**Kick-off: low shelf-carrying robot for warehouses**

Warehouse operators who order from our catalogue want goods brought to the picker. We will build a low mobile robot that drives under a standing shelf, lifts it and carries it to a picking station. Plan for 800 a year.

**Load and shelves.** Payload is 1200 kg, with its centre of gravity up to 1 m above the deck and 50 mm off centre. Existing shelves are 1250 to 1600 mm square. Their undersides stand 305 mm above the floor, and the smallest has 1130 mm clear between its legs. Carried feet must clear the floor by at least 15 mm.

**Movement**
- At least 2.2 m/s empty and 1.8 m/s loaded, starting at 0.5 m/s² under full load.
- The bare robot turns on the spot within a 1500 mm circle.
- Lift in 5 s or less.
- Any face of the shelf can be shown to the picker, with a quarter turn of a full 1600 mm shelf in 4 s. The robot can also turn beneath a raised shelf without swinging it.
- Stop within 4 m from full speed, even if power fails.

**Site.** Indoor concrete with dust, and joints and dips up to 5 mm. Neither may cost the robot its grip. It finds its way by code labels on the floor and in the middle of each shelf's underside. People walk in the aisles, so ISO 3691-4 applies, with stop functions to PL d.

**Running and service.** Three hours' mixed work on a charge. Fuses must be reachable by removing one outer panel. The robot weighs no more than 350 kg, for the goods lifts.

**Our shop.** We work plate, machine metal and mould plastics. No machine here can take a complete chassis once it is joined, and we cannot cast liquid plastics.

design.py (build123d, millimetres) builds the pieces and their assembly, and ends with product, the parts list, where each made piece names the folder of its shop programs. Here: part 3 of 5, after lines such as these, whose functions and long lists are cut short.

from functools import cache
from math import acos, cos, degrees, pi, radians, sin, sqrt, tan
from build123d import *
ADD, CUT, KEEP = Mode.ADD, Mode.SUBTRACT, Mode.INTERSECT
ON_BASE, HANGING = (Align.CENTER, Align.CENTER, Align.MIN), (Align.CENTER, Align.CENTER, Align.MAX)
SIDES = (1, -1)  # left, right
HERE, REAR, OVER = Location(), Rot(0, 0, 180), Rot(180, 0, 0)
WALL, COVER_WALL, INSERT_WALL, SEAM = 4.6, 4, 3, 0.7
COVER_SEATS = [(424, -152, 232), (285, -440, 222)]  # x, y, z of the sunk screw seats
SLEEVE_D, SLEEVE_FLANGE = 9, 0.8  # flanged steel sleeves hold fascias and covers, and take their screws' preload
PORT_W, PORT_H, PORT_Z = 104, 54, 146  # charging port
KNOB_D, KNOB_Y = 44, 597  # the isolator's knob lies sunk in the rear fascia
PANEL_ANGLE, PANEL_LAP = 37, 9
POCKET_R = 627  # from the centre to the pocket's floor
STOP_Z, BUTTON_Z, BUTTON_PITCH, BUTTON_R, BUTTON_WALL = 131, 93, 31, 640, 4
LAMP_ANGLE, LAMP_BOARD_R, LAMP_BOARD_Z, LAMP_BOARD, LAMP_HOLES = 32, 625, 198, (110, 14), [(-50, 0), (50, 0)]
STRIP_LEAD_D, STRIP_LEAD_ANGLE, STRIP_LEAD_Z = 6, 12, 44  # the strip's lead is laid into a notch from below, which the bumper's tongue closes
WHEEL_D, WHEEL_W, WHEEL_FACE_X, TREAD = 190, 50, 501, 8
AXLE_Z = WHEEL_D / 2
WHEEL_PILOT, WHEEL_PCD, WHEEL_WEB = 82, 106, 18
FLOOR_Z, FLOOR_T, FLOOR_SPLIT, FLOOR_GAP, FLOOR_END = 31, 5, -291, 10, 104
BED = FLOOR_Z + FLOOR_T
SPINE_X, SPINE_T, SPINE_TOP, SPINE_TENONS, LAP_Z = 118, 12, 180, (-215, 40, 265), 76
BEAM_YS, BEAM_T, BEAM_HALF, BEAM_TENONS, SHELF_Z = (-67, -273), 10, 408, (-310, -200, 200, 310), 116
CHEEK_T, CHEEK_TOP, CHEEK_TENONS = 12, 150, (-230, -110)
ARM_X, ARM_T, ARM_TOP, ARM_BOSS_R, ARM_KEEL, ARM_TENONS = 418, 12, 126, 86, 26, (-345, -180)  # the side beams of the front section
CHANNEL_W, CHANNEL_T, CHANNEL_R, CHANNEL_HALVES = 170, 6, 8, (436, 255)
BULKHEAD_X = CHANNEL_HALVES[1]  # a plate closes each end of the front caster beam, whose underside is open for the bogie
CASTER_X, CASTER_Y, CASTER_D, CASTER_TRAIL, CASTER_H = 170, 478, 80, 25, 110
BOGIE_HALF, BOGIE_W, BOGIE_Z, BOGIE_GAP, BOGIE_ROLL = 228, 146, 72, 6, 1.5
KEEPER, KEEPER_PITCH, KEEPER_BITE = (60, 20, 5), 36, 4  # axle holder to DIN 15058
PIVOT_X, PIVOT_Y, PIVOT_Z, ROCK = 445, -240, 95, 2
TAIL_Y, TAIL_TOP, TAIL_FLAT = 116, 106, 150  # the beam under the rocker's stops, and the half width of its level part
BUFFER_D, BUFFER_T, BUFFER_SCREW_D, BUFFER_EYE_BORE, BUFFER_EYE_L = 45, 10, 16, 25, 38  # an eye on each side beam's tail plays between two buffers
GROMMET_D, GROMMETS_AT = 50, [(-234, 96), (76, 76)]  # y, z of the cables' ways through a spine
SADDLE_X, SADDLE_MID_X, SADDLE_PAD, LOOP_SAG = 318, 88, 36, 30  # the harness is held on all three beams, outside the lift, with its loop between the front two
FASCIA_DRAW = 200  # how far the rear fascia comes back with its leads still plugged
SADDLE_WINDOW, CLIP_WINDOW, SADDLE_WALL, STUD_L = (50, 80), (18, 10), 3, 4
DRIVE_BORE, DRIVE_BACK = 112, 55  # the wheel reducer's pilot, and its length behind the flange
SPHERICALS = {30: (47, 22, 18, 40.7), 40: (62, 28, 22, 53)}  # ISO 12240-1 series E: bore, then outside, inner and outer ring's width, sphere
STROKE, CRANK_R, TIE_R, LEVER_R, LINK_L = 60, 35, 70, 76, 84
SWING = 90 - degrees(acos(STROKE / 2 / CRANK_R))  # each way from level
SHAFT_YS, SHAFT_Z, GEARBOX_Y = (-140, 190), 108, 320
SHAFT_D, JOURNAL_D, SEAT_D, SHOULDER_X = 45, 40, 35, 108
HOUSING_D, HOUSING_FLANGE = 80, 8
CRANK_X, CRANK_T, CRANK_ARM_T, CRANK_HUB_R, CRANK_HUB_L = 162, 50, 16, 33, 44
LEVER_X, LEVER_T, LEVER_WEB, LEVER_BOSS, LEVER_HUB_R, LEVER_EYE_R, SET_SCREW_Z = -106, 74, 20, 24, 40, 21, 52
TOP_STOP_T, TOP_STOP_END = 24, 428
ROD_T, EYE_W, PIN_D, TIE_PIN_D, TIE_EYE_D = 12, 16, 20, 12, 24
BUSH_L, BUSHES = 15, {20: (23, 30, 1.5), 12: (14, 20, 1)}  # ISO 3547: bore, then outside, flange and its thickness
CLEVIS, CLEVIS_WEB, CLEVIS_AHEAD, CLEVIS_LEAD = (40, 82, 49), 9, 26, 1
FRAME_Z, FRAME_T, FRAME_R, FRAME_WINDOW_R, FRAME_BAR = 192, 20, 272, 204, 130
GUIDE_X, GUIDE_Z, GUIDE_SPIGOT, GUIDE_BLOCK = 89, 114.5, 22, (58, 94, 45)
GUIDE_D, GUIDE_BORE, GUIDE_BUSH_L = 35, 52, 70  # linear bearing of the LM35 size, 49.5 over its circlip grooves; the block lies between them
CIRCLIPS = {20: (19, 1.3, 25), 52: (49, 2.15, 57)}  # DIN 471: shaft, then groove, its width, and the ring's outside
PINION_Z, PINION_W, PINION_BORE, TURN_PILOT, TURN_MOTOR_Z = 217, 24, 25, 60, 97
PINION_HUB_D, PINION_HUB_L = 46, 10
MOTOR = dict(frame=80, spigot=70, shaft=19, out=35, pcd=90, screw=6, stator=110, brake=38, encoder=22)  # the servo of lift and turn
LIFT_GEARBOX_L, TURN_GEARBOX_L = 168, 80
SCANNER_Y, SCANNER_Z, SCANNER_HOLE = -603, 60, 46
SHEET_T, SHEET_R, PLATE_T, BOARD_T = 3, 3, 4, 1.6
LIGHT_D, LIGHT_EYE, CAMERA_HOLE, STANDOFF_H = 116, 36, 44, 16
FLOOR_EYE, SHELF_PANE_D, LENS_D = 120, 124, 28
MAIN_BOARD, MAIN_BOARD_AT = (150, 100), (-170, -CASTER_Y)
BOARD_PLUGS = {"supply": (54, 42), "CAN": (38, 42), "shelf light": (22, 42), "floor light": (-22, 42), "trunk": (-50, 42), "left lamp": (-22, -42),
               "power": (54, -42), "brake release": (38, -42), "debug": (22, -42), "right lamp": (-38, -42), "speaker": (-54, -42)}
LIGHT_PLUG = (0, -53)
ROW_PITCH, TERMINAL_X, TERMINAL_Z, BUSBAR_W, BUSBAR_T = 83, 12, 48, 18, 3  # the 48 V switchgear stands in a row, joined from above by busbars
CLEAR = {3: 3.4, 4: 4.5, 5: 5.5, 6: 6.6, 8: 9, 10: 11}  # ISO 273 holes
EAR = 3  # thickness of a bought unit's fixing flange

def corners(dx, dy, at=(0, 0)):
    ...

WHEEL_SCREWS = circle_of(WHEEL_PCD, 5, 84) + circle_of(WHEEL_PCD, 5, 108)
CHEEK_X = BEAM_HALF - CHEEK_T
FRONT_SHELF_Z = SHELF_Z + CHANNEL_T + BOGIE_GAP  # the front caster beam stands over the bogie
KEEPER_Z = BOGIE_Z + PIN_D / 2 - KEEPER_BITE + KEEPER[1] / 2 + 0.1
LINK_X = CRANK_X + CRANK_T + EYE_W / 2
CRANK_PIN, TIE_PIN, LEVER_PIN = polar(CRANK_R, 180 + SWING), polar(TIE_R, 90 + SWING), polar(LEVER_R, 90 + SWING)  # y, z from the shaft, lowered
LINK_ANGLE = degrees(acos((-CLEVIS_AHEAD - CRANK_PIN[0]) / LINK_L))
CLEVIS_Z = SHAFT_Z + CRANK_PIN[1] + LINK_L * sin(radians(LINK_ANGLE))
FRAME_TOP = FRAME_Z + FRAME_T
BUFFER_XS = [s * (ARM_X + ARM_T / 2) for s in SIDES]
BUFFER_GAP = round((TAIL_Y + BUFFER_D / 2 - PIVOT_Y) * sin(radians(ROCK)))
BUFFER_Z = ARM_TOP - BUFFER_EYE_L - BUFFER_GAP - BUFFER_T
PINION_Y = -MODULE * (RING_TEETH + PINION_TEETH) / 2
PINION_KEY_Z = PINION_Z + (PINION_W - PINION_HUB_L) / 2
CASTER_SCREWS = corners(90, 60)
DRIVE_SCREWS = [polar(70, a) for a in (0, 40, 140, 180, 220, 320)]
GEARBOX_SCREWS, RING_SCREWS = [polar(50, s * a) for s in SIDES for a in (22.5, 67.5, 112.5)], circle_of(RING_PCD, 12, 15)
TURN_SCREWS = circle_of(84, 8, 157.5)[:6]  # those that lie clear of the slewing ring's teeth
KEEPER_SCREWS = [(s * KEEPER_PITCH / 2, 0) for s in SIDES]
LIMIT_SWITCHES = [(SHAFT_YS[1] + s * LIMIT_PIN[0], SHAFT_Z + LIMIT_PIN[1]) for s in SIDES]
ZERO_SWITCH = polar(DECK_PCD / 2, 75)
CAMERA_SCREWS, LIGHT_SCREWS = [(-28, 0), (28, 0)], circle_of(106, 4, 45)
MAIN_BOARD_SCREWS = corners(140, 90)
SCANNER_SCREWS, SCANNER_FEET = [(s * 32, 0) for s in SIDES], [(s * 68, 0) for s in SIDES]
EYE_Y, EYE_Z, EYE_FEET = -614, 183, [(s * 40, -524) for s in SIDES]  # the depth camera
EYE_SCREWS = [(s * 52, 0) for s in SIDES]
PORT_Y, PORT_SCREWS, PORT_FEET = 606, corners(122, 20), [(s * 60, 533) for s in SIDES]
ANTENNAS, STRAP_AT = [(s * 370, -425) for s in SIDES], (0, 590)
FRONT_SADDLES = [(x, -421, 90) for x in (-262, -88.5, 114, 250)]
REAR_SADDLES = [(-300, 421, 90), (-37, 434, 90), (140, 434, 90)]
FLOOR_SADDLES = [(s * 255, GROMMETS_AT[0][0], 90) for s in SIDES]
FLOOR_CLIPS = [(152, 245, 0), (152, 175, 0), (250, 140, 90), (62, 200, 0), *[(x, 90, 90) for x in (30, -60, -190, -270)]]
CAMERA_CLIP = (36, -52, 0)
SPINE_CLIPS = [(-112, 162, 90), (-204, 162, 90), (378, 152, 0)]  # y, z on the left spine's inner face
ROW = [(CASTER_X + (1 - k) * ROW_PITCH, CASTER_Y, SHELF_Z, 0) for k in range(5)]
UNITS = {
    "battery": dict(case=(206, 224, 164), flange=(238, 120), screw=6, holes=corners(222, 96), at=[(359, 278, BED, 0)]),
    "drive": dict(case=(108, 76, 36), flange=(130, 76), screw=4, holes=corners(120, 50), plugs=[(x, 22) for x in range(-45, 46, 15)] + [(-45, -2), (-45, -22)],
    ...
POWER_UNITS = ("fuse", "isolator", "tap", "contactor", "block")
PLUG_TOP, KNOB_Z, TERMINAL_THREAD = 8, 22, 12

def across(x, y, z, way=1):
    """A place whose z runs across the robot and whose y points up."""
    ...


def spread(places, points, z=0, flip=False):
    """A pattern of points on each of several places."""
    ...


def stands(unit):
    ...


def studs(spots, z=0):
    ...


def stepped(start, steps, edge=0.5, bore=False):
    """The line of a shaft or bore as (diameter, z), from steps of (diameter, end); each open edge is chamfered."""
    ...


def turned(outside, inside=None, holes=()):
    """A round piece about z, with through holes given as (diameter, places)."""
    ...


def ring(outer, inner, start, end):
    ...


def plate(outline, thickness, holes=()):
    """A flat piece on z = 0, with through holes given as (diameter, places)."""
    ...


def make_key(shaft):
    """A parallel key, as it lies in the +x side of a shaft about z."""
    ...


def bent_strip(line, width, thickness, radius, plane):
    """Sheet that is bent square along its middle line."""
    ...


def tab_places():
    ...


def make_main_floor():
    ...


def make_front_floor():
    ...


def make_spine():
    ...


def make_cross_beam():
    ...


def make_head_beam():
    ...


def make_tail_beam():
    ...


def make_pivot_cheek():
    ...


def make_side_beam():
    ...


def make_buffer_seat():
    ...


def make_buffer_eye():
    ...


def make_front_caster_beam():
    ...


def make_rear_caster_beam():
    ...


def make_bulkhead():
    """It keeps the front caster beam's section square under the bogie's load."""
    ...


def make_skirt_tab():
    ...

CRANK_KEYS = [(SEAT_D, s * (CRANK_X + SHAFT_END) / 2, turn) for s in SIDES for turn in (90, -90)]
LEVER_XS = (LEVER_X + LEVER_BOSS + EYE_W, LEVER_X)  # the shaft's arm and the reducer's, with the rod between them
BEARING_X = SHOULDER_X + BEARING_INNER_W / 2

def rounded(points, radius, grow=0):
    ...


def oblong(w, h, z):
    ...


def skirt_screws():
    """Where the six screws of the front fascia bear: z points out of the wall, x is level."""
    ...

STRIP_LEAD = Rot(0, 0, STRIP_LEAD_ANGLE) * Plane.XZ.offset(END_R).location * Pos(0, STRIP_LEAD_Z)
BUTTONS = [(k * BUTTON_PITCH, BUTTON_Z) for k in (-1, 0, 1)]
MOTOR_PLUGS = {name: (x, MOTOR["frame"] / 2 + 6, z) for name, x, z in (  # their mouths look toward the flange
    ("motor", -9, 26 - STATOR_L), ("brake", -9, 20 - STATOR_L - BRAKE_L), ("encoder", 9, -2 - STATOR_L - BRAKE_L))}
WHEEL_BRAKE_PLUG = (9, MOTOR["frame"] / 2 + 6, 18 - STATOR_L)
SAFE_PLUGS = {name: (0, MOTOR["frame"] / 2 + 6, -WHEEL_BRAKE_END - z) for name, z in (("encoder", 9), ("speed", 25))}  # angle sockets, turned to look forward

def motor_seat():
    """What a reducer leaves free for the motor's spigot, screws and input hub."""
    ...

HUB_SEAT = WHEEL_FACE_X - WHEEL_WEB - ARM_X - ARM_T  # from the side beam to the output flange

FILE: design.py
WHEEL_MOTOR, LIFT_MOTOR = Pos(0, 0, -DRIVE_BACK), Pos(0, 0, -LIFT_GEARBOX_L)
TURN_MOTOR = across(-TURN_GEARBOX_L, 0, TURN_MOTOR_Z - FRAME_Z)


def make_wheel_reducer():
    with BuildPart() as case:
        Cylinder(80, 10, align=ON_BASE)
        Box(160, 130, 20, mode=KEEP)
        with Locations(*DRIVE_SCREWS):
            Hole(CLEAR[8] / 2)
        add(turned(stepped(-DRIVE_BACK, [(DRIVE_BORE - 0.1, 0), (124, HUB_SEAT - 16)], 1)))
        add(turned([(100.1, -0.1), (100.1, 25.1), (90.1, 25.1), (90.1, HUB_SEAT)]), mode=CUT)
        add(WHEEL_MOTOR * motor_seat(), mode=CUT)
    return case.part


def make_wheel_flange():
    with BuildPart() as flange:
        add(turned(stepped(0.5, [(100, 25), (90, HUB_SEAT - 15), (122, HUB_SEAT), (WHEEL_PILOT - 0.08, HUB_SEAT + WHEEL_WEB - 3)])))
        with Locations((0, 0, HUB_SEAT)), Locations(*WHEEL_SCREWS):
            Hole(6 / 2, 12)
    return flange.part


LEVER_SEAT, OUTPUT_TAIL = LEVER_X + SPINE_X + SPINE_T, 55 - LIFT_GEARBOX_L  # from the lift reducer's face to its arm, and to the end of its carrier


def make_lift_reducer():
    with BuildPart() as case:
        add(turned(stepped(-LIFT_GEARBOX_L, [(116, -132), (140, -52), (120, 0), (HOUSING_D - 0.1, 8)], 1)))
        add(turned([(80.1, OUTPUT_TAIL), (80.1, -7.9), (55.1, -7.9), (55.1, 9)]), mode=CUT)
        add(LIFT_MOTOR * motor_seat(), mode=CUT)
        with Locations(*GEARBOX_SCREWS):
            Hole(10 / 2, 20)
    return case.part


def make_lift_output():
    with BuildPart() as shaft:
        add(turned(stepped(OUTPUT_TAIL + 0.5, [(80, -8), (55, LEVER_SEAT), (SHAFT_D - 0.02, LEVER_SEAT + LEVER_T - 0.5)])))
        add(Pos(0, 0, LEVER_SEAT + LEVER_T / 2) * make_key(SHAFT_D), mode=CUT)
    return shaft.part


def make_turn_reducer():
    with BuildPart() as case:
        add(turned(stepped(-56, [(88, -20), (100, 0), (TURN_PILOT - 0.05, 6)], 1)))
        with Locations((0, 0, TURN_MOTOR_Z - FRAME_Z)):
            Box(80, 80, 80)
        with Locations(TURN_MOTOR):
            Box(MOTOR["frame"], MOTOR["frame"], TURN_GEARBOX_L - 30, align=ON_BASE)
        add(turned([(49.1, -110.1), (49.1, -19.9), (35.1, -19.9), (35.1, 7)]), mode=CUT)
        add(TURN_MOTOR * motor_seat(), mode=CUT)
        with Locations(*TURN_SCREWS):
            Hole(8 / 2, 17)
    return case.part


TURN_TIP = PINION_Z + PINION_W - FRAME_Z - 0.5


def make_turn_output():
    with BuildPart() as shaft:
        add(turned(stepped(-110, [(49, -20), (35, PINION_Z - PINION_HUB_L - FRAME_Z), (PINION_BORE - 0.02, TURN_TIP)])))
        add(Pos(0, 0, PINION_KEY_Z - FRAME_Z) * make_key(PINION_BORE), mode=CUT)
        with Locations((0, 0, TURN_TIP)):
            Hole(8 / 2, 18)
    return shaft.part


def make_caster_plate():
    """The plate and fork of a caster stand on the floor, about its swivel axis; its wheels lie about their own axle."""
    with BuildPart() as top:
        with BuildSketch(Plane.XY.offset(CASTER_H)):
            RectangleRounded(110, 84, 10)
            with Locations(*CASTER_SCREWS):
                Circle(8 / 2, mode=CUT)
        extrude(amount=-10)
        add(ring(78, 0, 92, 100))
        add(turned([(30.1, 91), (30.1, 97.9), (50.1, 97.9), (50.1, 104.1)]), mode=CUT)
    return top.part


def make_caster_fork():
    with BuildPart() as fork:
        add(turned([(76, 82), (76, 91.95), (30, 91.95), (30, 98), (50, 98), (50, 104)]))
        with BuildSketch(Plane.YZ):
            add(rounded([(-30, 88), (CASTER_TRAIL - 12, 22), (CASTER_TRAIL + 18, 22), (36, 88)], 5))
            with Locations((CASTER_TRAIL, CASTER_D / 2)):
                Circle(15.1 / 2, mode=CUT)
        extrude(amount=6.9, both=True)
    return fork.part


def make_caster_wheels():
    return turned(stepped(-42, [(CASTER_D, -7), (15, 7), (CASTER_D, 42)], 2))


# ======================================================================== Bought electrics
def cased(case, flange, screw, holes, plugs=(), fins=0, terminals=(), corner=4, at=None):
    """A unit on z = 0: its case and fixing flange, with plugs, cooling grooves and power terminals on the lid."""
    with BuildPart() as unit:
        with BuildSketch():
            with Locations((0, sum(y for _, y in holes) / len(holes))):
                RectangleRounded(*flange, 4)
            with Locations(*holes):
                Circle(CLEAR[screw] / 2, mode=CUT)
        extrude(amount=EAR)
        with BuildSketch():
            RectangleRounded(*case[:2], corner)
        extrude(amount=case[2])
        if fins:
            with Locations((0, -28, case[2])), GridLocations(8, 0, fins, 1):
                Box(4, case[1], 12, mode=CUT)
        if plugs:
            with Locations((0, 0, case[2])), Locations(*plugs):
                Box(14, 12, PLUG_TOP, align=ON_BASE)
        if terminals:
            with Locations((0, 0, TERMINAL_Z)), Locations(*terminals):
                Cylinder(BUSBAR_W / 2, TERMINAL_Z - case[2], align=HANGING)
                Cylinder(8 / 2, TERMINAL_THREAD, align=HANGING, mode=CUT)
    return unit.part


BATTERY_PLUGS = [(x, 134) for x in range(-14, 71, 28)]  # plus, minus, dock CAN, CAN: x and z on the rear face
PORT_PLUGS = [(x, 42) for x in range(-36, 37, 24)]  # plus, minus, pilot, CAN: x and z on the inner face


def make_battery():
    with BuildPart() as battery:
        add(cased(**UNITS["battery"], corner=8))
        with Locations(Plane.XZ.offset(-UNITS["battery"]["case"][1] / 2)), Locations(*BATTERY_PLUGS):
            Cylinder(10, 8, align=HANGING)
        with Locations((70, 0, UNITS["battery"]["case"][2])):  # grip
            Box(30, 110, 30, mode=CUT)
    return battery.part


def make_isolator():
    with BuildPart() as isolator:
        add(cased(**UNITS["isolator"]))
        with Locations(Plane.XZ.offset(CASTER_Y - KNOB_Y)), Locations((0, KNOB_Z)):
            Cylinder(7, KNOB_Y - CASTER_Y, align=ON_BASE)
            Cylinder(KNOB_D / 2, 5, align=HANGING)
            Box(8, KNOB_D - 6, 18, align=HANGING)
    return isolator.part


def make_scanner():
    with BuildPart() as scanner:
        add(cased((50, 50, 38), (76, 30), 3, SCANNER_SCREWS, corner=6))
        add(turned([(43, 38), (43, 50), (38, 53), (37, 75), (34, 77)]))
        with Locations(Plane.XZ.offset(20)), Locations((0, 65)):  # the lens in its ring
            Cylinder(10.5, 10, align=HANGING)
            Cylinder(8, 3, mode=CUT)
        with Locations(across(25, 17, 24)):
            Cylinder(6, 8, align=ON_BASE)
    return scanner.part


def make_depth_camera():
    with BuildPart() as camera:
        add(cased((90, 25, 24), (114, 16), 3, EYE_SCREWS))
        with Locations(Plane.XZ.offset(12.5)), Locations((-25, 12), (0, 12), (25, 12)):
            Cylinder(5, 2)
        with Locations((0, 12.5, 12)):
            Box(14, 12, 8)
    return camera.part


def make_charging_port():
    with BuildPart() as port:
        add(cased((PORT_W - 2, 40, PORT_H - 2), (134, 34), 4, PORT_SCREWS))
        with BuildSketch(Plane.XZ.offset(-18)):
            with Locations((0, PORT_H / 2 - 1)):
                RectangleRounded(PORT_W - 2, PORT_H - 2, 7)
        extrude(amount=-14)
        with Locations(Plane.XZ.offset(-32)), Locations((0, PORT_H / 2 - 1)):  # sunk blades for plus and minus, two pilot and two CAN pins
            with Locations((-28, 0), (28, 0)):
                Box(9, 34, 40, mode=CUT)
            with Locations(*corners(18, 18)):
                Cylinder(4, 30, mode=CUT)
        with Locations(*[(x, -20, z) for x, z in PORT_PLUGS]):
            Box(16, 12, 16)
    return port.part


def lug_mouth(cable_d):
    return 16 + 2 * cable_d, 0, (cable_d + 1) / 2


def make_lug(cable_d):
    """A ring lug on its terminal; the barrel points to +x."""
    with BuildPart() as lug:
        with BuildSketch():
            SlotCenterPoint((6, 0), (0, 0), BUSBAR_W - 1)
            Circle(8.4 / 2, mode=CUT)
        extrude(amount=BUSBAR_T)
        with Locations(across(*lug_mouth(cable_d))):
            Cylinder(cable_d / 2, 2 * cable_d, align=HANGING)
    return lug.part


def make_code_camera():
    """It looks along +z; its flange lies on z = 0."""
    with BuildPart() as camera:
        with BuildSketch():
            RectangleRounded(66, 42, 4)
            with Locations(*CAMERA_SCREWS):
                Circle(CLEAR[3] / 2, mode=CUT)
        extrude(amount=EAR)
        with BuildSketch():
            RectangleRounded(CAMERA_HOLE - 2, CAMERA_HOLE - 2, 4)
        extrude(amount=-26)
        with Locations((0, 0, -26)):
            Box(16, 20, 12, align=HANGING)
        add(turned([(LENS_D, EAR), (LENS_D, 19)], [(0, EAR), (0, 17), (20, 17), (24, 19)]))
    return camera.part


def make_proximity_switch():
    """Its face is at z = 0, its plug below."""
    return turned(stepped(-50, [(9, -40), (12, 0)]))


def make_antenna():
    return turned([(6, -6), (6, 0), (20, 0), (20, 14), (10, 18), (8, 70)])


def make_speaker():
    return turned([(36, 0), (36, 4), (22, 10), (22, 16)], [(30, 0), (0, 5), (0, 16)])


def make_earth_strap():
    """It is 25 longer than it needs to reach the floor, and trails on it."""
    with BuildPart() as strap:
        add(bent_strip([(-12, -1.5), (20, -1.5), (20, 1.5 - FLOOR_Z), (48, 1.5 - FLOOR_Z)], 24, 3, 3, Plane.YZ))
        Hole(CLEAR[6] / 2)
    return strap.part


def make_stop_head():
    """Panel controls: z = 0 is the panel's face."""
    with BuildPart() as head:
        add(turned([(22, -14), (22, 3), (25, 3), (25, 8), (29, 8), (29, 18)]))
        fillet(head.edges().sort_by(Axis.Z)[-1], 3)
    return head.part


def make_stop_collar():
    return turned([(37, 0), (37, 2), (35, 3)], [(22.2, 0), (22.2, 3)])


def make_stop_block():
    with BuildPart() as block:
        add(ring(29, 22, -15, -INSERT_WALL))
        with Locations((0, 0, -15)):
            Box(28, 24, 22, align=HANGING)
    return block.part


def make_button():
    return turned([(14, -28), (14, -18), (19, -18), (19, 0), (22, 0), (22, 2), (20, 3)], [(0, -28), (0, 2.6), (16, 2.6), (16.5, 2), (17, 3)])


# ======================================================================== Boards
def make_interface_board():
    return plate(rounded(oblong(*MAIN_BOARD, 0), 3), BOARD_T, [(3.2, MAIN_BOARD_SCREWS)])


def make_lamp_board():
    return plate(rounded(oblong(*LAMP_BOARD, 0), 2), BOARD_T, [(2.4, LAMP_HOLES)])


def make_ring_light():
    return turned([(LIGHT_D, 0), (LIGHT_D, BOARD_T)], [(LIGHT_EYE, 0), (LIGHT_EYE, BOARD_T)], [(3.2, LIGHT_SCREWS)])


# ======================================================================== Standard parts
def socketed(line, key):
    """A screw with a hexagon socket in its top."""
    with BuildPart() as screw:
        add(turned(line))
        with BuildSketch(Plane.XY.offset(line[-1][1])):
            RegularPolygon(key / 2, 6, major_radius=False)
        extrude(amount=-0.65 * key, mode=CUT)
    return screw.part


@cache
def cap_screw(d, length):
    head, key = {3: (5.5, 2.5), 4: (7, 3), 5: (8.5, 4), 6: (10, 5), 8: (13, 6), 10: (16, 8), 16: (24, 14)}[d]
    return socketed([(d - 0.8, -length), (d, 0.4 - length), (d, 0), (head, 0), (head, 0.9 * d), (head - 0.2 * d, d)], key)


@cache
def button_screw(d, length):
    head, key = {5: (9.5, 3), 6: (10.5, 4), 8: (14, 5)}[d]
    return socketed([(d - 1, -length), (d, 0.5 - length), (d, 0), (head, 0), (head, 0.1 * d), (0.8 * head, 0.35 * d), (1.25 * key, 0.55 * d)], key)


def shoulder_screw(d, length):
    thread, reach, head, height, key = {12: (10, 16, 18, 9, 6), 16: (12, 18, 24, 11, 8), 20: (16, 22, 30, 14, 10)}[d]
    return socketed([(thread - 1, -reach), (thread, 0.5 - reach), (thread, 0), (d - 0.03, 0), (d - 0.03, length), (head, length), (head, length + height - 1), (head - 2, length + height)], key)


def make_countersunk_screw():
    return socketed([(7.2, -20), (8, -19.6), (8, -5), (17.9, -0.05)], 5)


def make_set_screw():
    return socketed([(6.8, -10), (8, -9.4), (8, 0)], 4)


def make_tapping_screw():
    return turned([(0.5, -6.5), (2.2, -4.7), (2.2, 0), (4.2, 0), (4.2, 1), (2.8, 1.8)])


def dowel(d, length):
    return turned(stepped(0, [(d + 0.012, length)], d / 10))


def hex_nut(flats, bore, height):
    with BuildPart() as nut:
        with BuildSketch():
            RegularPolygon(flats / 2, 6, major_radius=False)
            Circle(bore / 2, mode=CUT)
        extrude(amount=height)
    return nut.part


def spacer(d, flats, height, stud):
    with BuildPart() as post:
        add(hex_nut(flats, d, height))
        add(ring(d, 0, -stud, height - 8))
    return post.part


GUIDE_CIRCLIP_ZS = (-0.1 - CIRCLIPS[GUIDE_BORE][1], GUIDE_BLOCK[2] + 0.1)


def make_guide_bush():
    """z = 0 is the foot of its block."""
    (groove, width, _), start = CIRCLIPS[GUIDE_BORE], (GUIDE_BLOCK[2] - GUIDE_BUSH_L) / 2
    with BuildPart() as bush:
        add(turned(stepped(start, [(GUIDE_BORE - 0.03, start + GUIDE_BUSH_L)], 1), stepped(start, [(GUIDE_D, start + GUIDE_BUSH_L)], 1, bore=True)))
        add([ring(GUIDE_BORE + 2, groove, z, z + width) for z in GUIDE_CIRCLIP_ZS], mode=CUT)
    return bush.part


def flanged_bush(bore):
    """z = 0 is the face under its flange."""
    outer, flange, thickness = BUSHES[bore]
    return turned(stepped(thickness - BUSH_L, [(outer + 0.04, 0), (flange, thickness)], 0.3), stepped(thickness - BUSH_L, [(bore, thickness)], 0.3, bore=True))


def make_sleeve(length):
    return turned([(SLEEVE_D - 0.3, -length), (SLEEVE_D - 0.3, 0), (12, 0), (12, SLEEVE_FLANGE)], [(7, -length), (7, SLEEVE_FLANGE)])


def make_grommet():
    return turned(stepped(-3, [(GROMMET_D + 4, 0), (GROMMET_D, SPINE_T), (GROMMET_D + 4, SPINE_T + 3)]), stepped(-3, [(GROMMET_D - 8, SPINE_T + 3)], 1.5, bore=True))


def cable_hoop(width, height):
    """A gated hoop on z = 0, through which leads pass along y."""
    with BuildPart() as hoop:
        with BuildSketch(Plane.XZ):
            with Locations((0, height / 2 + SADDLE_WALL)):
                RectangleRounded(width + 2 * SADDLE_WALL, height + 2 * SADDLE_WALL, 2 + SADDLE_WALL)
                RectangleRounded(width, height, 2, mode=CUT)
            with Locations((0, height + 1.5 * SADDLE_WALL)):  # the gate
                Rectangle(1, 8, rotation=45, mode=CUT)
        extrude(amount=4, both=True)
    return hoop.part


def make_cable_saddle():
    """It clips onto the upper edge of a beam, at z = 0."""
    with BuildPart() as saddle:
        add(cable_hoop(*SADDLE_WINDOW))
        with Locations((0, 0, SADDLE_WALL)):
            Box(20, BEAM_T + 6, 17, align=HANGING)
        Box(SADDLE_WINDOW[0], BEAM_T, 20, align=HANGING, mode=CUT)
    return saddle.part


def stud_saddle(window):
    with BuildPart() as saddle:
        add(cable_hoop(*window))
        Cylinder(4 / 2, STUD_L, align=HANGING)
    return saddle.part


def make_keeper():
    return plate(rounded(oblong(*KEEPER[:2], 0), 1), KEEPER[2], [(CLEAR[8], KEEPER_SCREWS)])


def make_circlip(shaft):
    groove, width, outside = CIRCLIPS[shaft]
    with BuildPart() as clip:
        add(ring(outside, groove, 0.05, width - 0.05))
        with Locations((outside / 2, 0)):
            Box(12, 3, 4, mode=CUT)
    return clip.part


def spherical_ring(bore, outer):
    """One ring of a spherical plain bearing, about its centre."""
    outside, inner_width, outer_width, sphere = SPHERICALS[bore]
    half = (outer_width if outer else inner_width) / 2
    with BuildPart() as race:
        add(ring(outside, bore, -half, half))
        Sphere(sphere / 2 + 0.02 * outer, mode=CUT if outer else KEEP)
    return race.part


# ======================================================================== Places
ENDS = (HERE, REAR)
CASTERS = [Pos(s * CASTER_X, y, 0) for y in (-CASTER_Y, CASTER_Y) for s in SIDES]
BOGIE, KEEPER_PLACE = [Plane.XZ.offset(y).location * Pos(0, z) for y, z in ((CASTER_Y, BOGIE_Z), (CASTER_Y + CHANNEL_W / 2, KEEPER_Z))]
PIVOT_PINS, PIVOT_HOUSINGS, PIVOTS = [[across(s * x, PIVOT_Y, PIVOT_Z, s) for s in SIDES] for x in (BEAM_HALF, ARM_X + ARM_T, PIVOT_X)]
PIVOT_WASHERS = spread(PIVOT_PINS, [(0, 0)], -CHEEK_T, flip=True)
BUFFERS = [Pos(x, TAIL_Y, BUFFER_Z) for x in BUFFER_XS]
WHEEL_REDUCERS = [across(s * (ARM_X + ARM_T), 0, AXLE_Z, s) for s in SIDES]
WHEELS = [across(s * WHEEL_FACE_X, 0, AXLE_Z, s) for s in SIDES]
LIFT_REDUCER, TURN_REDUCER = across(-SPINE_X - SPINE_T, GEARBOX_Y, SHAFT_Z), Pos(0, PINION_Y, FRAME_Z)
MOTORS = [place * WHEEL_MOTOR for place in WHEEL_REDUCERS] + [LIFT_REDUCER * LIFT_MOTOR, TURN_REDUCER * TURN_MOTOR]
SHAFTS = [across(0, y, SHAFT_Z) * Rot(0, 0, SWING) for y in SHAFT_YS]
HOUSINGS = [across(s * (SPINE_X + SPINE_T), y, SHAFT_Z, s) for s in SIDES for y in SHAFT_YS]
BEARINGS = [across(s * BEARING_X, y, SHAFT_Z, s) for s in SIDES for y in SHAFT_YS]
CRANKS = [shaft * Pos(0, 0, s * CRANK_X) * (HERE if s > 0 else OVER) for s in SIDES for shaft in SHAFTS]
LEVERS = [across(x, y, SHAFT_Z) * Rot(0, 0, SWING) for x, y in zip(LEVER_XS, (SHAFT_YS[1], GEARBOX_Y))]
LINKS = [across(s * LINK_X, y + CRANK_PIN[0], SHAFT_Z + CRANK_PIN[1]) * Rot(0, 0, LINK_ANGLE) for s in SIDES for y in SHAFT_YS]
TIE_PINS = [across(s * CRANK_X, y + TIE_PIN[0], SHAFT_Z + TIE_PIN[1], -s) for s in SIDES for y in SHAFT_YS]
LEVER_PINS = [LEVERS[0] * Pos(0, LEVER_R) * OVER, LEVERS[1] * Pos(0, LEVER_R, LEVER_BOSS)]
ROD_FACES = {pin: BUSH_L / 2 - thickness for pin, (_, _, thickness) in BUSHES.items()}  # from the middle of an eye to the face under its bush's flange
TIE_RODS = [across(s * (CRANK_X - EYE_W / 2), SHAFT_YS[0] + TIE_PIN[0], SHAFT_Z + TIE_PIN[1]) for s in SIDES]
DRIVE_ROD = across(LEVER_X + LEVER_BOSS + EYE_W / 2, SHAFT_YS[1] + LEVER_PIN[0], SHAFT_Z + LEVER_PIN[1])
CRANK_KEY_PLACES = [shaft * Pos(0, 0, z) * Rot(0, 0, turn) for shaft in SHAFTS for _, z, turn in CRANK_KEYS]
CLEVIS_PINS = [across(s * (LINK_X + CLEVIS[0] / 2), y - CLEVIS_AHEAD, CLEVIS_Z, s) for s in SIDES for y in SHAFT_YS]
LIFT_STOP, TOP_STOP = across(-SPINE_X, 0, 0), across(LEVER_X + (LEVER_WEB - TOP_STOP_T) / 2, 0, 0)
GUIDES = [end * Pos(GUIDE_X, 0, 0) for end in ENDS]
CAMERAS = [Pos(0, 0, SHELF_Z) * OVER, Pos(0, 0, FRAME_TOP)]  # floor, shelf
BOARD = Pos(*MAIN_BOARD_AT, FRONT_SHELF_Z + STANDOFF_H)
PANELS = [end * Rot(0, 0, PANEL_ANGLE) for end in ENDS]
STOPS = [place * Plane.XZ.offset(POCKET_R).location * Pos(0, STOP_Z) for place in PANELS]
PUSHES = spread([PANELS[0] * Plane.XZ.offset(BUTTON_R).location], BUTTONS)
SPEAKER = Rot(0, 0, -PANEL_ANGLE) * Plane.XZ.offset(POCKET_R - INSERT_WALL).location * Pos(0, STOP_Z) * OVER
LAMPS = [end * Rot(0, 0, s * LAMP_ANGLE) * Plane.XZ.offset(LAMP_BOARD_R - BOARD_T).location * Pos(0, LAMP_BOARD_Z) for end in ENDS for s in SIDES]
SCANNER, EYE, PORT = Pos(0, SCANNER_Y, SCANNER_Z), Pos(0, EYE_Y, EYE_Z), Pos(0, PORT_Y, SHELF_Z + PLATE_T)
SWITCHES = [across(SPINE_X + SPINE_T + 6, y, z) for y, z in LIMIT_SWITCHES] + [Pos(*ZERO_SWITCH, FRAME_TOP + 1.7)]  # each set 1 from its screw head
SKIRT_SCREWS = [end * plane.location for end in ENDS for plane in skirt_screws()]
COVER_SCREWS = [end * Pos(s * x, y, z) for end in ENDS for s in SIDES for x, y, z in COVER_SEATS]
SIDE_SEAT, END_SEAT = COVER_SEATS
TERMINALS = {unit: spread(stands(unit), UNITS[unit]["terminals"], TERMINAL_Z) for unit in POWER_UNITS}
BUSBARS = [Pos(x - ROW_PITCH / 2, y, z + TERMINAL_Z) for x, y, z, _ in ROW]
EDGE_SADDLES = [Pos(s * SADDLE_X, y, SHELF_Z) for y in (TAIL_Y, *BEAM_YS) for s in SIDES] + [Pos(SADDLE_MID_X, BEAM_YS[1], SHELF_Z)]
STUD_SADDLES = studs(FRONT_SADDLES, FRONT_SHELF_Z) + studs(REAR_SADDLES, SHELF_Z) + studs(FLOOR_SADDLES, BED)
CLIPS = studs(FLOOR_CLIPS, BED) + [across(SPINE_X, y, z, -1) * Rot(0, 0, turn) for y, z, turn in SPINE_CLIPS] + studs([CAMERA_CLIP], SHELF_Z + PLATE_T)
GROMMETS = [across(s * SPINE_X, *GROMMETS_AT[k], s) for s, k in ((1, 0), (-1, 0), (-1, 1))]
MAIN_LEAD, CHARGE_LEAD = 11, 8  # across cables of 35 and 16 mm2
BATTERY_LUGS, CHARGE_LUGS = [TERMINALS["fuse"][0], TERMINALS["block"][1]], [place * Rot(0, 0, 90) for place in TERMINALS["contactor"][4:]]


# ======================================================================== Harness
# The leads pass the lift on its outside, in saddles, and cross it only in clips on the floor or through the spines' grommets: 15 or more from all that moves there.
# Each ends in a keyed plug or a ring lug. It is tied every 100, and in each saddle and clip of its own section; plugs and ties aren't drawn
def socket(body, place, *at):
    return body, place * Pos(*at)


def lid(unit, k=0):
    place, top = stands(unit)[k], UNITS[unit]["case"][2] + PLUG_TOP
    return [socket("rocker" if place.position.Y < FLOOR_SPLIT else "chassis", place, x, y, top) for x, y in UNITS[unit]["plugs"]]


def loop(x, z):
    """The way from the chassis onto the rocker: forward through both saddles, sagging between them."""
    return (x, BEAM_YS[0] - 18, z), (x, sum(BEAM_YS) / 2, z - LOOP_SAG, 75), "rocker", (x, BEAM_YS[1] + 18, z)


def service_loop(y):
    """A loose fold on the floor behind the rear caster beam, which pays out as the rear fascia is drawn back."""
    return [(10 - back * FASCIA_DRAW / 2, y, STRIP_LEAD_Z + 30 * level) for back, level in ((0, 0), (0, 1), (1, 1), (1, 2))]


def cable(d, colour, start, *way, end):
    """From socket to socket round corners. A free loop is a corner with a fourth number, its reach each way; the name after it is the body that it leads onto."""
    points, bodies, reaches = [start[1].position], [start[0]], []
    for step in way:
        if isinstance(step, str):
            bodies[-1] = step
        else:
            points, bodies, reaches = points + [Vector(step[:3])], bodies + bodies[-1:], reaches + [sum(step[3:])]
    points.append(end[1].position)
    legs = [b - a for a, b in zip(points, points[1:])]
    through = [(bodies[0], points[0], legs[0])]
    for k, reach in enumerate(reaches, 1):
        setback = reach or CABLE_BEND * d * tan(radians(legs[k - 1].get_angle(legs[k]) / 2))
        through += [(bodies[j], points[k] + legs[j].normalized() * s * setback, legs[j]) for j, s in ((k - 1, -1), (k, 1))]
    return {"d": d, "finish": f"{colour} plastic", "through": [[body, list(at), list(leg.normalized())] for body, at, leg in through + [(end[0], points[-1], legs[-1])]]}


CABLE_BEND, END_BODIES = 3.6, ("rocker", "chassis")  # bend radius in diameters
BLOCK, TAP, CONVERTER, BREAKER, RELAY, COMPUTER, SAFETY, JUNCTION = map(lid, ("block", "tap", "converter", "breaker", "relay", "computer", "safety", "junction"))
COILS = [lid("contactor", k)[0] for k in range(3)]  # two for the motors, one for the dock
DRIVES = [dict(zip(("CAN in", "CAN out", "logic", "supply", "safety", "motor", "encoder", "lower limit", "upper limit"), lid("drive", k))) for k in range(4)]  # left, right, lift, turn
WHEEL_PLUGS = [{**MOTOR_PLUGS, "brake": WHEEL_BRAKE_PLUG, **{name: (-9 * s, y, z) for name, (_, y, z) in SAFE_PLUGS.items()}} for s in SIDES]
SERVOS = [{name: socket(body, place, *at) for name, at in plugs.items()}
          for body, place, plugs in zip(("rocker", "rocker", "chassis", "lift frame"), MOTORS, WHEEL_PLUGS + 2 * [MOTOR_PLUGS])]
LUGS = [socket("chassis", place, *lug_mouth(d)) for places, d in ((BATTERY_LUGS, MAIN_LEAD), (CHARGE_LUGS, CHARGE_LEAD)) for place in places]
DOCK = [socket("chassis", PORT, x, -26, z) for x, z in PORT_PLUGS]
BUTTON_PLUGS = [socket("rocker", place, 0, 0, -28) for place in PUSHES]
ANTENNA_PLUGS = [socket("rocker", HERE, x - s * 10, y, FRONT_SHELF_Z + 6) for s, (x, y) in zip(SIDES, ANTENNAS)]
PACK = [socket("chassis", stands("battery")[0], x, UNITS["battery"]["case"][1] / 2 + 8, z) for x, z in BATTERY_PLUGS]
HEADERS = {name: socket("rocker", BOARD, *at, BOARD_T) for name, at in BOARD_PLUGS.items()}
LAMP_PLUGS = [socket(END_BODIES[k // 2], place, 0, 0, 0) for k, place in enumerate(LAMPS)]
STOP_PLUGS = [socket(body, place, 0, 0, -37) for body, place in zip(END_BODIES, STOPS)]
STRIP_LEADS = [(body, end * STRIP_LEAD) for body, end in zip(END_BODIES, ENDS)]

SWITCH_PLUGS = [socket(body, place, 0, 0, -50) for body, place in zip(("chassis", "chassis", "lift frame"), SWITCHES)]
CAMERA_PLUGS = [socket(body, place, 0, s * 10, -32) for body, place, s in zip(("chassis", "lift frame"), CAMERAS, SIDES)]
LIGHT_PLUGS = [socket(body, place, 0, LIGHT_PLUG[1] - 3, STANDOFF_H - 2) for body, place in zip(("chassis", "lift frame"), CAMERAS)]


def harness():
    return [
        cable(11, "red", PACK[0], (345, 478, 170), end=LUGS[0]),  # 48 V plus, 35 mm2
        cable(11, "black", PACK[1], (373, 514, 170), end=LUGS[1]),  # 48 V minus, 35 mm2
        cable(8, "red", TAP[1], (87, 498, 200), (-120, 541, 200), (-180, 541, 168), (-241, 541, 168), end=LUGS[2]),  # dock plus, 16 mm2: from its fuse to its contactor
        cable(8, "red", LUGS[3], (-265, 551, 168), (-36, 550, 162), end=DOCK[0]),  # and on to the port
        cable(8, "black", BLOCK[6], (-162, 458, 184), (-162, 532, 184), (-116, 532, 184), (-84, 532, 162), (-12, 532, 162), end=DOCK[1]),  # dock minus, 16 mm2
        cable(4, "grey", DOCK[2], (12, 548, 162), (12, 548, 196), (-253, 548, 196), (-253, 458, 196), end=COILS[2]),  # dock pilot
        cable(4, "violet", DOCK[3], (36, 526, 162), (290, 526, 150), (401, 440, 150), (401, 415, 170), end=PACK[2]),  # dock CAN
        cable(10, "red", BLOCK[2], (-162, 440, 192), (-324, 278, 192), (-324, -90, 192), (-324, -242, 90), (335, -242, 90), (335, -242, 180, 50), "rocker", (335, -365, 180),
              end=DRIVES[0]["supply"]),  # left drive, 2 x 6 mm2
        cable(10, "red", BLOCK[1], (-178, 440, 192), (-335, 283, 192), *loop(-335, 192), (-335, -365, 192), end=DRIVES[1]["supply"]),  # right drive
        cable(10, "red", BLOCK[0], (-194, 440, 192), (-366, 268, 192), (-366, 204, 192), end=DRIVES[2]["supply"]),  # lift drive
        cable(10, "red", BLOCK[3], (-146, 440, 192), (-313, 273, 192), (-313, -90, 192), (-313, -230, 110), (-90, -230, 110), (45, -198, 122),
              end=DRIVES[3]["supply"]),  # turn drive
        cable(10, "red", BLOCK[7], (-146, 458, 192), (12, 440, 192), (12, 360, 192), end=lid("chopper")[0]),  # brake chopper
        cable(10, "orange", SERVOS[0]["motor"], (334, -9, 141), (305, -220, 141), (305, -365, 141), end=DRIVES[0]["motor"]),  # left motor, 3 x 4 mm2
        cable(10, "orange", SERVOS[1]["motor"], (-335, 9, 141), (-335, -285, 141), (-365, -365, 141), end=DRIVES[1]["motor"]),  # right motor
        cable(10, "orange", SERVOS[2]["motor"], (-344, 311, 154), (-344, 250, 154), (-396, 204, 130), end=DRIVES[2]["motor"]),  # lift motor
        cable(10, "orange", SERVOS[3]["motor"], (-92, -339, 143), (-92, -198, 150, 102), "chassis", (75, -198, 160), end=DRIVES[3]["motor"]),  # turn motor
        cable(5, "green", SERVOS[0]["encoder"], (206, -35, 141), (305, -35, 141), (305, -150, 141), (305, -165, 130), (305, -320, 130), (290, -335, 130), (290, -365, 130),
              end=DRIVES[0]["encoder"]),  # left encoder
        cable(5, "green", SERVOS[1]["encoder"], (-206, -35, 141), (-305, -35, 141), (-305, -100, 141), (-305, -115, 130), (-305, -135, 130), (-335, -150, 130), (-335, -365, 130),
              (-380, -365, 130), end=DRIVES[1]["encoder"]),  # right encoder
        cable(5, "green", SERVOS[2]["encoder"], (-411, 329, 154), (-411, 329, 196), (-411, 204, 196), end=DRIVES[2]["encoder"]),  # lift encoder
        cable(5, "green", SERVOS[3]["encoder"], (-106, -321, 143), (-106, -186, 154, 114), "chassis", (90, -198, 172), end=DRIVES[3]["encoder"]),  # turn encoder
        cable(4, "white", SERVOS[0]["brake"], (300, 9, 141), (300, 9, 185), (300, -325, 185), (238, -325, 185), end=RELAY[7]),  # left brake
        cable(4, "white", SERVOS[1]["brake"], (-300, -9, 141), (-300, -30, 141), (-300, -40, 135), (-300, -400, 135), (95, -400, 135), (105, -400, 150), (190, -400, 150),
              (190, -325, 150), end=RELAY[4]),  # right brake
        cable(4, "white", SERVOS[2]["brake"], (-405, 311, 154), (-405, 235, 154), (-305, 235, 154), (-305, 110, 154), (-305, 100, 150), (-305, -140, 150), (-265, -140, 150),
              (-265, -240, 150), (-265, -240, 110), (0, -240, 110), (10, -240, 125), (110, -240, 125), (110, -305, 125, 25), "rocker", (206, -305, 125), (206, -305, 100),
              (206, -325, 90), end=RELAY[5]),  # lift brake
        cable(4, "white", SERVOS[3]["brake"], (-198, -339, 143), (-186, -339, 166), (-76, -339, 166), (-76, -220, 166, 100), "chassis", (76, -220, 168), (76, -290, 168),
              (76, -290, 95, 25), "rocker", (222, -290, 95), (222, -325, 95), end=RELAY[6]),  # turn brake
        cable(3, "red", TAP[0], (87, 458, 185), (87, 415, 185), (185, 415, 185), (185, 352, 185), end=CONVERTER[1]),  # converter plus, 1.5 mm2
        cable(3, "black", BLOCK[5], (-178, 458, 175), (-155, 458, 175), (-145, 450, 175), (165, 450, 175), (165, 352, 175), end=CONVERTER[0]),  # converter minus
        cable(7, "blue", CONVERTER[2], (205, 352, 105), (205, 260, 105), (205, 260, 44), (148, 260, 44), (148, 145, 44), (300, 145, 44), (300, 145, 175), (300, 20, 175),
              (320, 0, 175), *loop(320, 175), (320, -319, 175), (134, -319, 175), end=BREAKER[8]),  # 24 V, 2 x 2.5 mm2
        cable(4, "blue", BREAKER[2], (134, -367, 135), (134, -405, 135), (120, -415, 135), (120, -438, 135), (120, -438, 195), (150, -438, 195),
              end=SAFETY[12]),  # 24 V, 2 x 0.75 mm2: safety controller
        cable(4, "blue", BREAKER[1], (112, -367, 195), (69, -367, 195), (69, -428, 195), end=COMPUTER[8]),  # computer
        cable(4, "blue", BREAKER[0], (90, -367, 140), (90, -400, 140), (-75, -400, 140), (-75, -436, 140), (-75, -436, 175), (-116, -436, 175),
              end=HEADERS["supply"]),  # interface board
        cable(4, "blue", BREAKER[5], (134, -343, 90), (134, -361, 100), (134, -361, 125), (190, -361, 125), end=RELAY[0]),  # brake relay
        cable(4, "blue", DRIVES[0]["logic"], (350, -365, 100), (350, -335, 100), (145, -335, 100), (135, -343, 100), (112, -343, 100), end=BREAKER[4]),  # left drive's logic
        cable(4, "blue", DRIVES[1]["logic"], (-320, -365, 150), (-320, -400, 150), (90, -400, 150), (90, -343, 150), end=BREAKER[3]),  # right drive's logic
        cable(4, "blue", DRIVES[2]["logic"], (-351, 204, 115), (-351, 130, 115), (-310, 130, 115), (-310, 130, 150), (-310, -125, 150), (-310, -125, 95), (-310, -230, 95),
              (110, -230, 95, 25), "rocker", (110, -230, 135), (110, -319, 135), (110, -319, 115), (112, -319, 105), end=BREAKER[7]),  # lift drive's logic
        cable(4, "blue", DRIVES[3]["logic"], (30, -198, 100), (30, -230, 100), (90, -230, 100, 25), "rocker", (90, -230, 140), (90, -319, 140),
              end=BREAKER[6]),  # turn drive's logic
        cable(5, "violet", SAFETY[3], (150, -498, 200), (53, -498, 200), (53, -428, 200), end=COMPUTER[7]),  # stop state and scan data
        cable(4, "violet", COMPUTER[0], (-59, -428, 200), (-100, -428, 200), (-110, -436, 200), (-132, -436, 200), end=HEADERS["CAN"]),  # CAN to the interface board
        cable(5, "violet", COMPUTER[2], (-27, -428, 205), (-290, -428, 205), (-290, -365, 205), end=DRIVES[1]["CAN in"]),  # CAN, from drive to drive and on to the battery
        cable(5, "violet", DRIVES[1]["CAN out"], (-305, -365, 135), (-305, -405, 135), (90, -405, 135), (105, -405, 150), (380, -405, 150), (380, -365, 150),
              end=DRIVES[0]["CAN in"]),  # CAN
        cable(5, "violet", DRIVES[3]["CAN in"], (0, -198, 100), (0, -235, 100), (275, -235, 100), (290, -235, 125), (330, -235, 125, 25), "rocker", (330, -280, 125),
              (365, -295, 125), (365, -365, 125), end=DRIVES[0]["CAN out"]),  # CAN
        cable(5, "violet", DRIVES[2]["CAN in"], (-321, 204, 110), (-300, 204, 125), (-300, 204, 155), (-300, -130, 155), (-265, -145, 155), (-265, -245, 155), (-265, -245, 110),
              (15, -245, 110), (15, -198, 110), end=DRIVES[3]["CAN out"]),  # CAN
        cable(5, "violet", DRIVES[2]["CAN out"], (-336, 204, 170), (-336, 360, 170), (-310, 375, 170), (-310, 420, 170), (335, 420, 170), (350, 420, 190), (385, 420, 190),
              (400, 420, 170), (429, 420, 170), end=PACK[3]),  # CAN
        cable(4, "black", socket("rocker", EYE, 0, 18.5, 12), (0, -460, 195), (-11, -450, 195), (-11, -428, 195), end=COMPUTER[3]),  # depth camera, USB
        cable(4, "black", CAMERA_PLUGS[0], (0, -26, 148), (32, -30, 128), (32, -72, 128), (108, -90, 156), (108, -275, 156, 25), "rocker", (65, -275, 156), (65, -395, 156),
              (65, -395, 205), (65, -428, 205), (5, -428, 205), end=COMPUTER[4]),  # floor camera, USB
        cable(4, "black", CAMERA_PLUGS[1], (0, -30, 180), (-30, -40, 160), (-30, -184, 160, 115), "chassis", (108, -184, 162), (108, -305, 162), (108, -305, 215, 25), "rocker",
              (108, -428, 215), (75, -428, 215), (65, -428, 200), (21, -428, 200), end=COMPUTER[5]),  # shelf camera, USB
        cable(3, "black", ANTENNA_PLUGS[0], (310, -425, 134), (310, -425, 195), (60, -425, 195), (50, -428, 195), (37, -428, 195), end=COMPUTER[6]),  # left antenna
        cable(3, "black", ANTENNA_PLUGS[1], (-80, -425, 134), (-80, -455, 134), (-80, -455, 195), (-43, -455, 195), (-43, -428, 195), end=COMPUTER[1]),  # right antenna
        cable(5, "yellow", socket("rocker", SCANNER, 33, 17, 24), (105, -586, 84), (120, -570, 84), (150, -570, 84), (150, -570, 200), (150, -518, 200),
              end=SAFETY[0]),  # scanner: its safe outputs, and the choice of its field
        cable(4, "yellow", STOP_PLUGS[0], (345, -457, 131), (345, -457, 195), (220, -457, 195), (220, -518, 195), (190, -518, 195), end=SAFETY[2]),  # front stop, two channels
        cable(4, "yellow", STRIP_LEADS[0], (129, -605, 44), (170, -605, 44), (170, -570, 44), (170, -570, 195), (170, -518, 195), end=SAFETY[1]),  # front bumper
        cable(5, "yellow", SERVOS[0]["speed"], (190, -40, 141), (300, -40, 141), (300, -200, 141), (300, -215, 155), (300, -410, 155), (190, -410, 155), (190, -410, 210),
              (190, -458, 210), end=SAFETY[11]),  # left wheel's safe speed, sin/cos
        cable(5, "yellow", SERVOS[1]["speed"], (-190, -40, 141), (-300, -40, 141), (-300, -415, 141), (-90, -415, 141), (-75, -415, 178), (150, -415, 178), (150, -415, 220),
              (150, -458, 220), end=SAFETY[9]),  # right wheel's
        cable(5, "yellow", DRIVES[0]["safety"], (320, -365, 160), (320, -405, 160), (190, -405, 160), (190, -405, 215), (190, -478, 215),
              end=SAFETY[8]),  # left drive's safe stop, torque off and brake call
        cable(5, "yellow", DRIVES[1]["safety"], (-350, -365, 115), (-350, -400, 130), (-350, -400, 165), (145, -400, 165), (145, -400, 205), (105, -400, 205), (105, -478, 205),
              (150, -478, 205), end=SAFETY[6]),  # right drive's
        cable(5, "yellow", DRIVES[2]["safety"], (-381, 204, 115), (-381, 125, 115), (-340, 125, 115), (-340, 125, 155), (-340, -250, 155), (-270, -250, 155), (-270, -250, 95),
              (-115, -250, 95), (-100, -250, 125), (105, -250, 125, 25), "rocker", (105, -385, 125), (170, -385, 125), (170, -385, 210), (170, -478, 210),
              end=SAFETY[7]),  # lift drive's
        cable(5, "yellow", DRIVES[3]["safety"], (60, -198, 130), (60, -245, 130, 25), "rocker", (105, -245, 130), (105, -390, 130), (170, -390, 130), (170, -390, 205),
              (170, -458, 205), end=SAFETY[10]),  # turn drive's
        cable(5, "yellow", RELAY[1], (206, -361, 135), (206, -438, 135), (245, -438, 135), (245, -438, 200), (190, -438, 200),
              end=SAFETY[14]),  # brake relay, two channels and four brake calls
        cable(7, "yellow", JUNCTION[3], (116, 582, 125), (116, 425, 125), (-35, 425, 125), (-55, 425, 160), (-310, 425, 160), (-310, -145, 160), (-310, -145, 105),
              (-310, -220, 105), (-105, -220, 105), (-85, -220, 140), (105, -220, 140, 30), "rocker", (105, -438, 140), (105, -438, 210), (170, -438, 210),
              end=SAFETY[13]),  # trunk: rear stop, rear bumper, contactors
        cable(4, "yellow", STOP_PLUGS[1], (-344, 456, 131), (-300, 505, 131), (-265, 574, 44), *service_loop(574), (56, 582, 104), end=JUNCTION[0]),  # rear stop, two channels
        cable(4, "yellow", STRIP_LEADS[1], (-129, 606, 44), *service_loop(606), (56, 606, 104), end=JUNCTION[5]),  # rear bumper
        cable(4, "yellow", COILS[0], (4, 458, 185), (4, 606, 185), (96, 606, 185), end=JUNCTION[7]),  # first contactor's coil and mirror contact
        cable(4, "yellow", COILS[1], (-79, 458, 185), (-45, 458, 185), (-35, 450, 185), (76, 450, 185), (76, 582, 185), end=JUNCTION[1]),  # second contactor's
        cable(6, "grey", JUNCTION[2], (96, 582, 125), (96, 530, 125), (55, 510, 125), (55, 435, 125), (-125, 435, 125), (-145, 400, 125), (-335, 400, 125), (-335, 400, 170),
              (-335, 370, 170), (-335, 355, 180), *loop(-335, 180), (-335, -350, 180), (-270, -350, 180), (-270, -395, 180), (-270, -405, 185), (-270, -436, 185),
              (-220, -436, 185), end=HEADERS["trunk"]),  # signal trunk: rear lamps and the deck's zero switch
        cable(4, "grey", SWITCH_PLUGS[0], (45, 126, 135), (45, 85, 135), (45, 85, 46), (-70, 85, 46), (-80, 85, 70), (-135, 85, 70), (-145, 85, 46), (-315, 85, 46),
              (-315, 85, 125), (-315, 228, 125), (-315, 228, 105), (-321, 228, 95), end=DRIVES[2]["lower limit"]),  # lower limit switch
        cable(4, "grey", SWITCH_PLUGS[1], (60, 254, 135), (60, 254, 45), (60, 135, 45), (60, 135, 110), (60, 90, 110), (60, 90, 45), (-70, 90, 45), (-80, 90, 70), (-135, 90, 70),
              (-145, 90, 45), (-321, 90, 45), (-321, 90, 125), (-321, 248, 125), end=DRIVES[2]["upper limit"]),  # upper limit switch
        cable(4, "grey", SWITCH_PLUGS[2], (72, 270, 145), (90, 324, 50, 98), "chassis", (110, 378, 138), (110, 378, 180), (110, 500, 180), (136, 510, 180), (136, 582, 180),
              end=JUNCTION[4]),  # deck zero
        cable(4, "grey", LAMP_PLUGS[0], (321, -514, 198), (230, -514, 198), (220, -514, 190), (-160, -514, 190), (-170, -520, 190), (-192, -520, 190),
              end=HEADERS["left lamp"]),  # front left lamp
        cable(4, "grey", LAMP_PLUGS[1], (-321, -514, 198), (-240, -514, 198), (-230, -520, 198), (-208, -520, 198), end=HEADERS["right lamp"]),  # front right lamp
        cable(4, "grey", LAMP_PLUGS[2], (-321, 514, 198), (-321, 514, 44), (-240, 586, 52), *service_loop(590), (55, 592, 104), (76, 606, 104),
              end=JUNCTION[6]),  # rear right lamp
        cable(4, "grey", LAMP_PLUGS[3], (321, 514, 198), (285, 542, 198), (285, 550, 44), (240, 580, 44), (175, 580, 44), (175, 590, 95), (136, 606, 95),
              end=JUNCTION[9]),  # rear left lamp, whose drop to the floor is its service loop
        cable(4, "grey", LIGHT_PLUGS[0], (0, 75, 102), (40, 75, 102), (40, 75, 135), (40, 50, 135), (40, 40, 126), (40, -75, 126), (112, -75, 126), (112, -75, 156),
              (112, -280, 156, 25), "rocker", (70, -280, 156), (70, -405, 156), (-192, -405, 156), (-192, -405, 190), (-192, -436, 190),
              end=HEADERS["floor light"]),  # floor light
        cable(4, "grey", LIGHT_PLUGS[1], (0, -76, 226), (0, -76, 162), (113, -76, 168, 95), "chassis", (113, -195, 168), (110, -205, 168), (110, -305, 168, 25), "rocker",
              (70, -305, 168), (70, -370, 168), (70, -380, 160), (70, -405, 160), (-148, -405, 160), (-148, -405, 190), (-148, -436, 190),
              end=HEADERS["shelf light"]),  # shelf light
        cable(4, "grey", socket("rocker", SPEAKER, 0, 0, 16), (-355, -472, 131), (-355, -472, 175), (-355, -520, 175), (-224, -520, 175), end=HEADERS["speaker"]),  # speaker
        cable(4, "grey", BUTTON_PLUGS[0], (333, -494, 93), (333, -494, 146), (333, -535, 146), (-45, -535, 146), (-55, -535, 175), (-80, -535, 175), (-90, -520, 175),
              (-116, -520, 175), end=HEADERS["power"]),  # power button
        cable(4, "white", BUTTON_PLUGS[1], (358, -475, 93), (315, -475, 93), (315, -475, 135), (315, -425, 135), (238, -425, 135), (238, -361, 135),
              end=RELAY[3]),  # brake release button
        cable(4, "grey", RELAY[2], (222, -361, 146), (85, -361, 146), (85, -520, 146), (85, -520, 180), (-132, -520, 180),
              end=HEADERS["brake release"]),  # the relay's signal contact
        cable(4, "grey", BUTTON_PLUGS[2], (383, -456, 93), (275, -456, 93), (275, -535, 93), (275, -535, 140), (-85, -535, 140), (-85, -535, 185), (-110, -535, 185),
              (-120, -520, 185), (-148, -520, 185), end=HEADERS["debug"]),  # debug button
    ]


if __name__ == "__main__":
    def at(places, piece):
        return [place * piece for place in places]

    def up(places, z):
        return [place * Pos(0, 0, z) for place in places]

    assembly = Compound(children=[
        Pos(0, 0, FLOOR_Z) * make_main_floor(),  # Main floor-1
        Plane.XZ.offset(-BEAM_YS[0] - BEAM_T / 2).location * make_cross_beam(),  # Cross beam-1
        Plane.XZ.offset(-BEAM_YS[1] - BEAM_T / 2).location * make_head_beam(),  # Head beam-1
        Plane.XZ.offset(-TAIL_Y - BEAM_T / 2).location * make_tail_beam(),  # Tail beam-1
        *at([across(x, 0, 0) for x in (SPINE_X, -SPINE_X - SPINE_T)], make_spine()),  # Spine
        *at([across(x, 0, 0) for x in (CHEEK_X, -BEAM_HALF)], make_pivot_cheek()),  # Pivot cheek
        Pos(0, CASTER_Y, BED) * make_rear_caster_beam(),  # Rear caster beam-1
        Pos(0, 0, FLOOR_Z) * make_front_floor(),  # Front floor-1
        REAR * Pos(0, CASTER_Y, BED) * make_front_caster_beam(),  # Front caster beam-1
        *at([across(s * BULKHEAD_X, -CASTER_Y, 0, s) for s in SIDES], make_bulkhead()),  # Bulkhead
        *at([across(x, 0, 0) for x in (ARM_X, -ARM_X - ARM_T)], make_side_beam()),  # Side beam
        *at(up(BUFFERS, BED - BUFFER_Z), make_buffer_seat()),  # Buffer seat
        *at(up(BUFFERS, BUFFER_T + BUFFER_GAP), make_buffer_eye()),  # Buffer eye
        *at([end * place for end in ENDS for place in tab_places()], make_skirt_tab()),  # Skirt tab
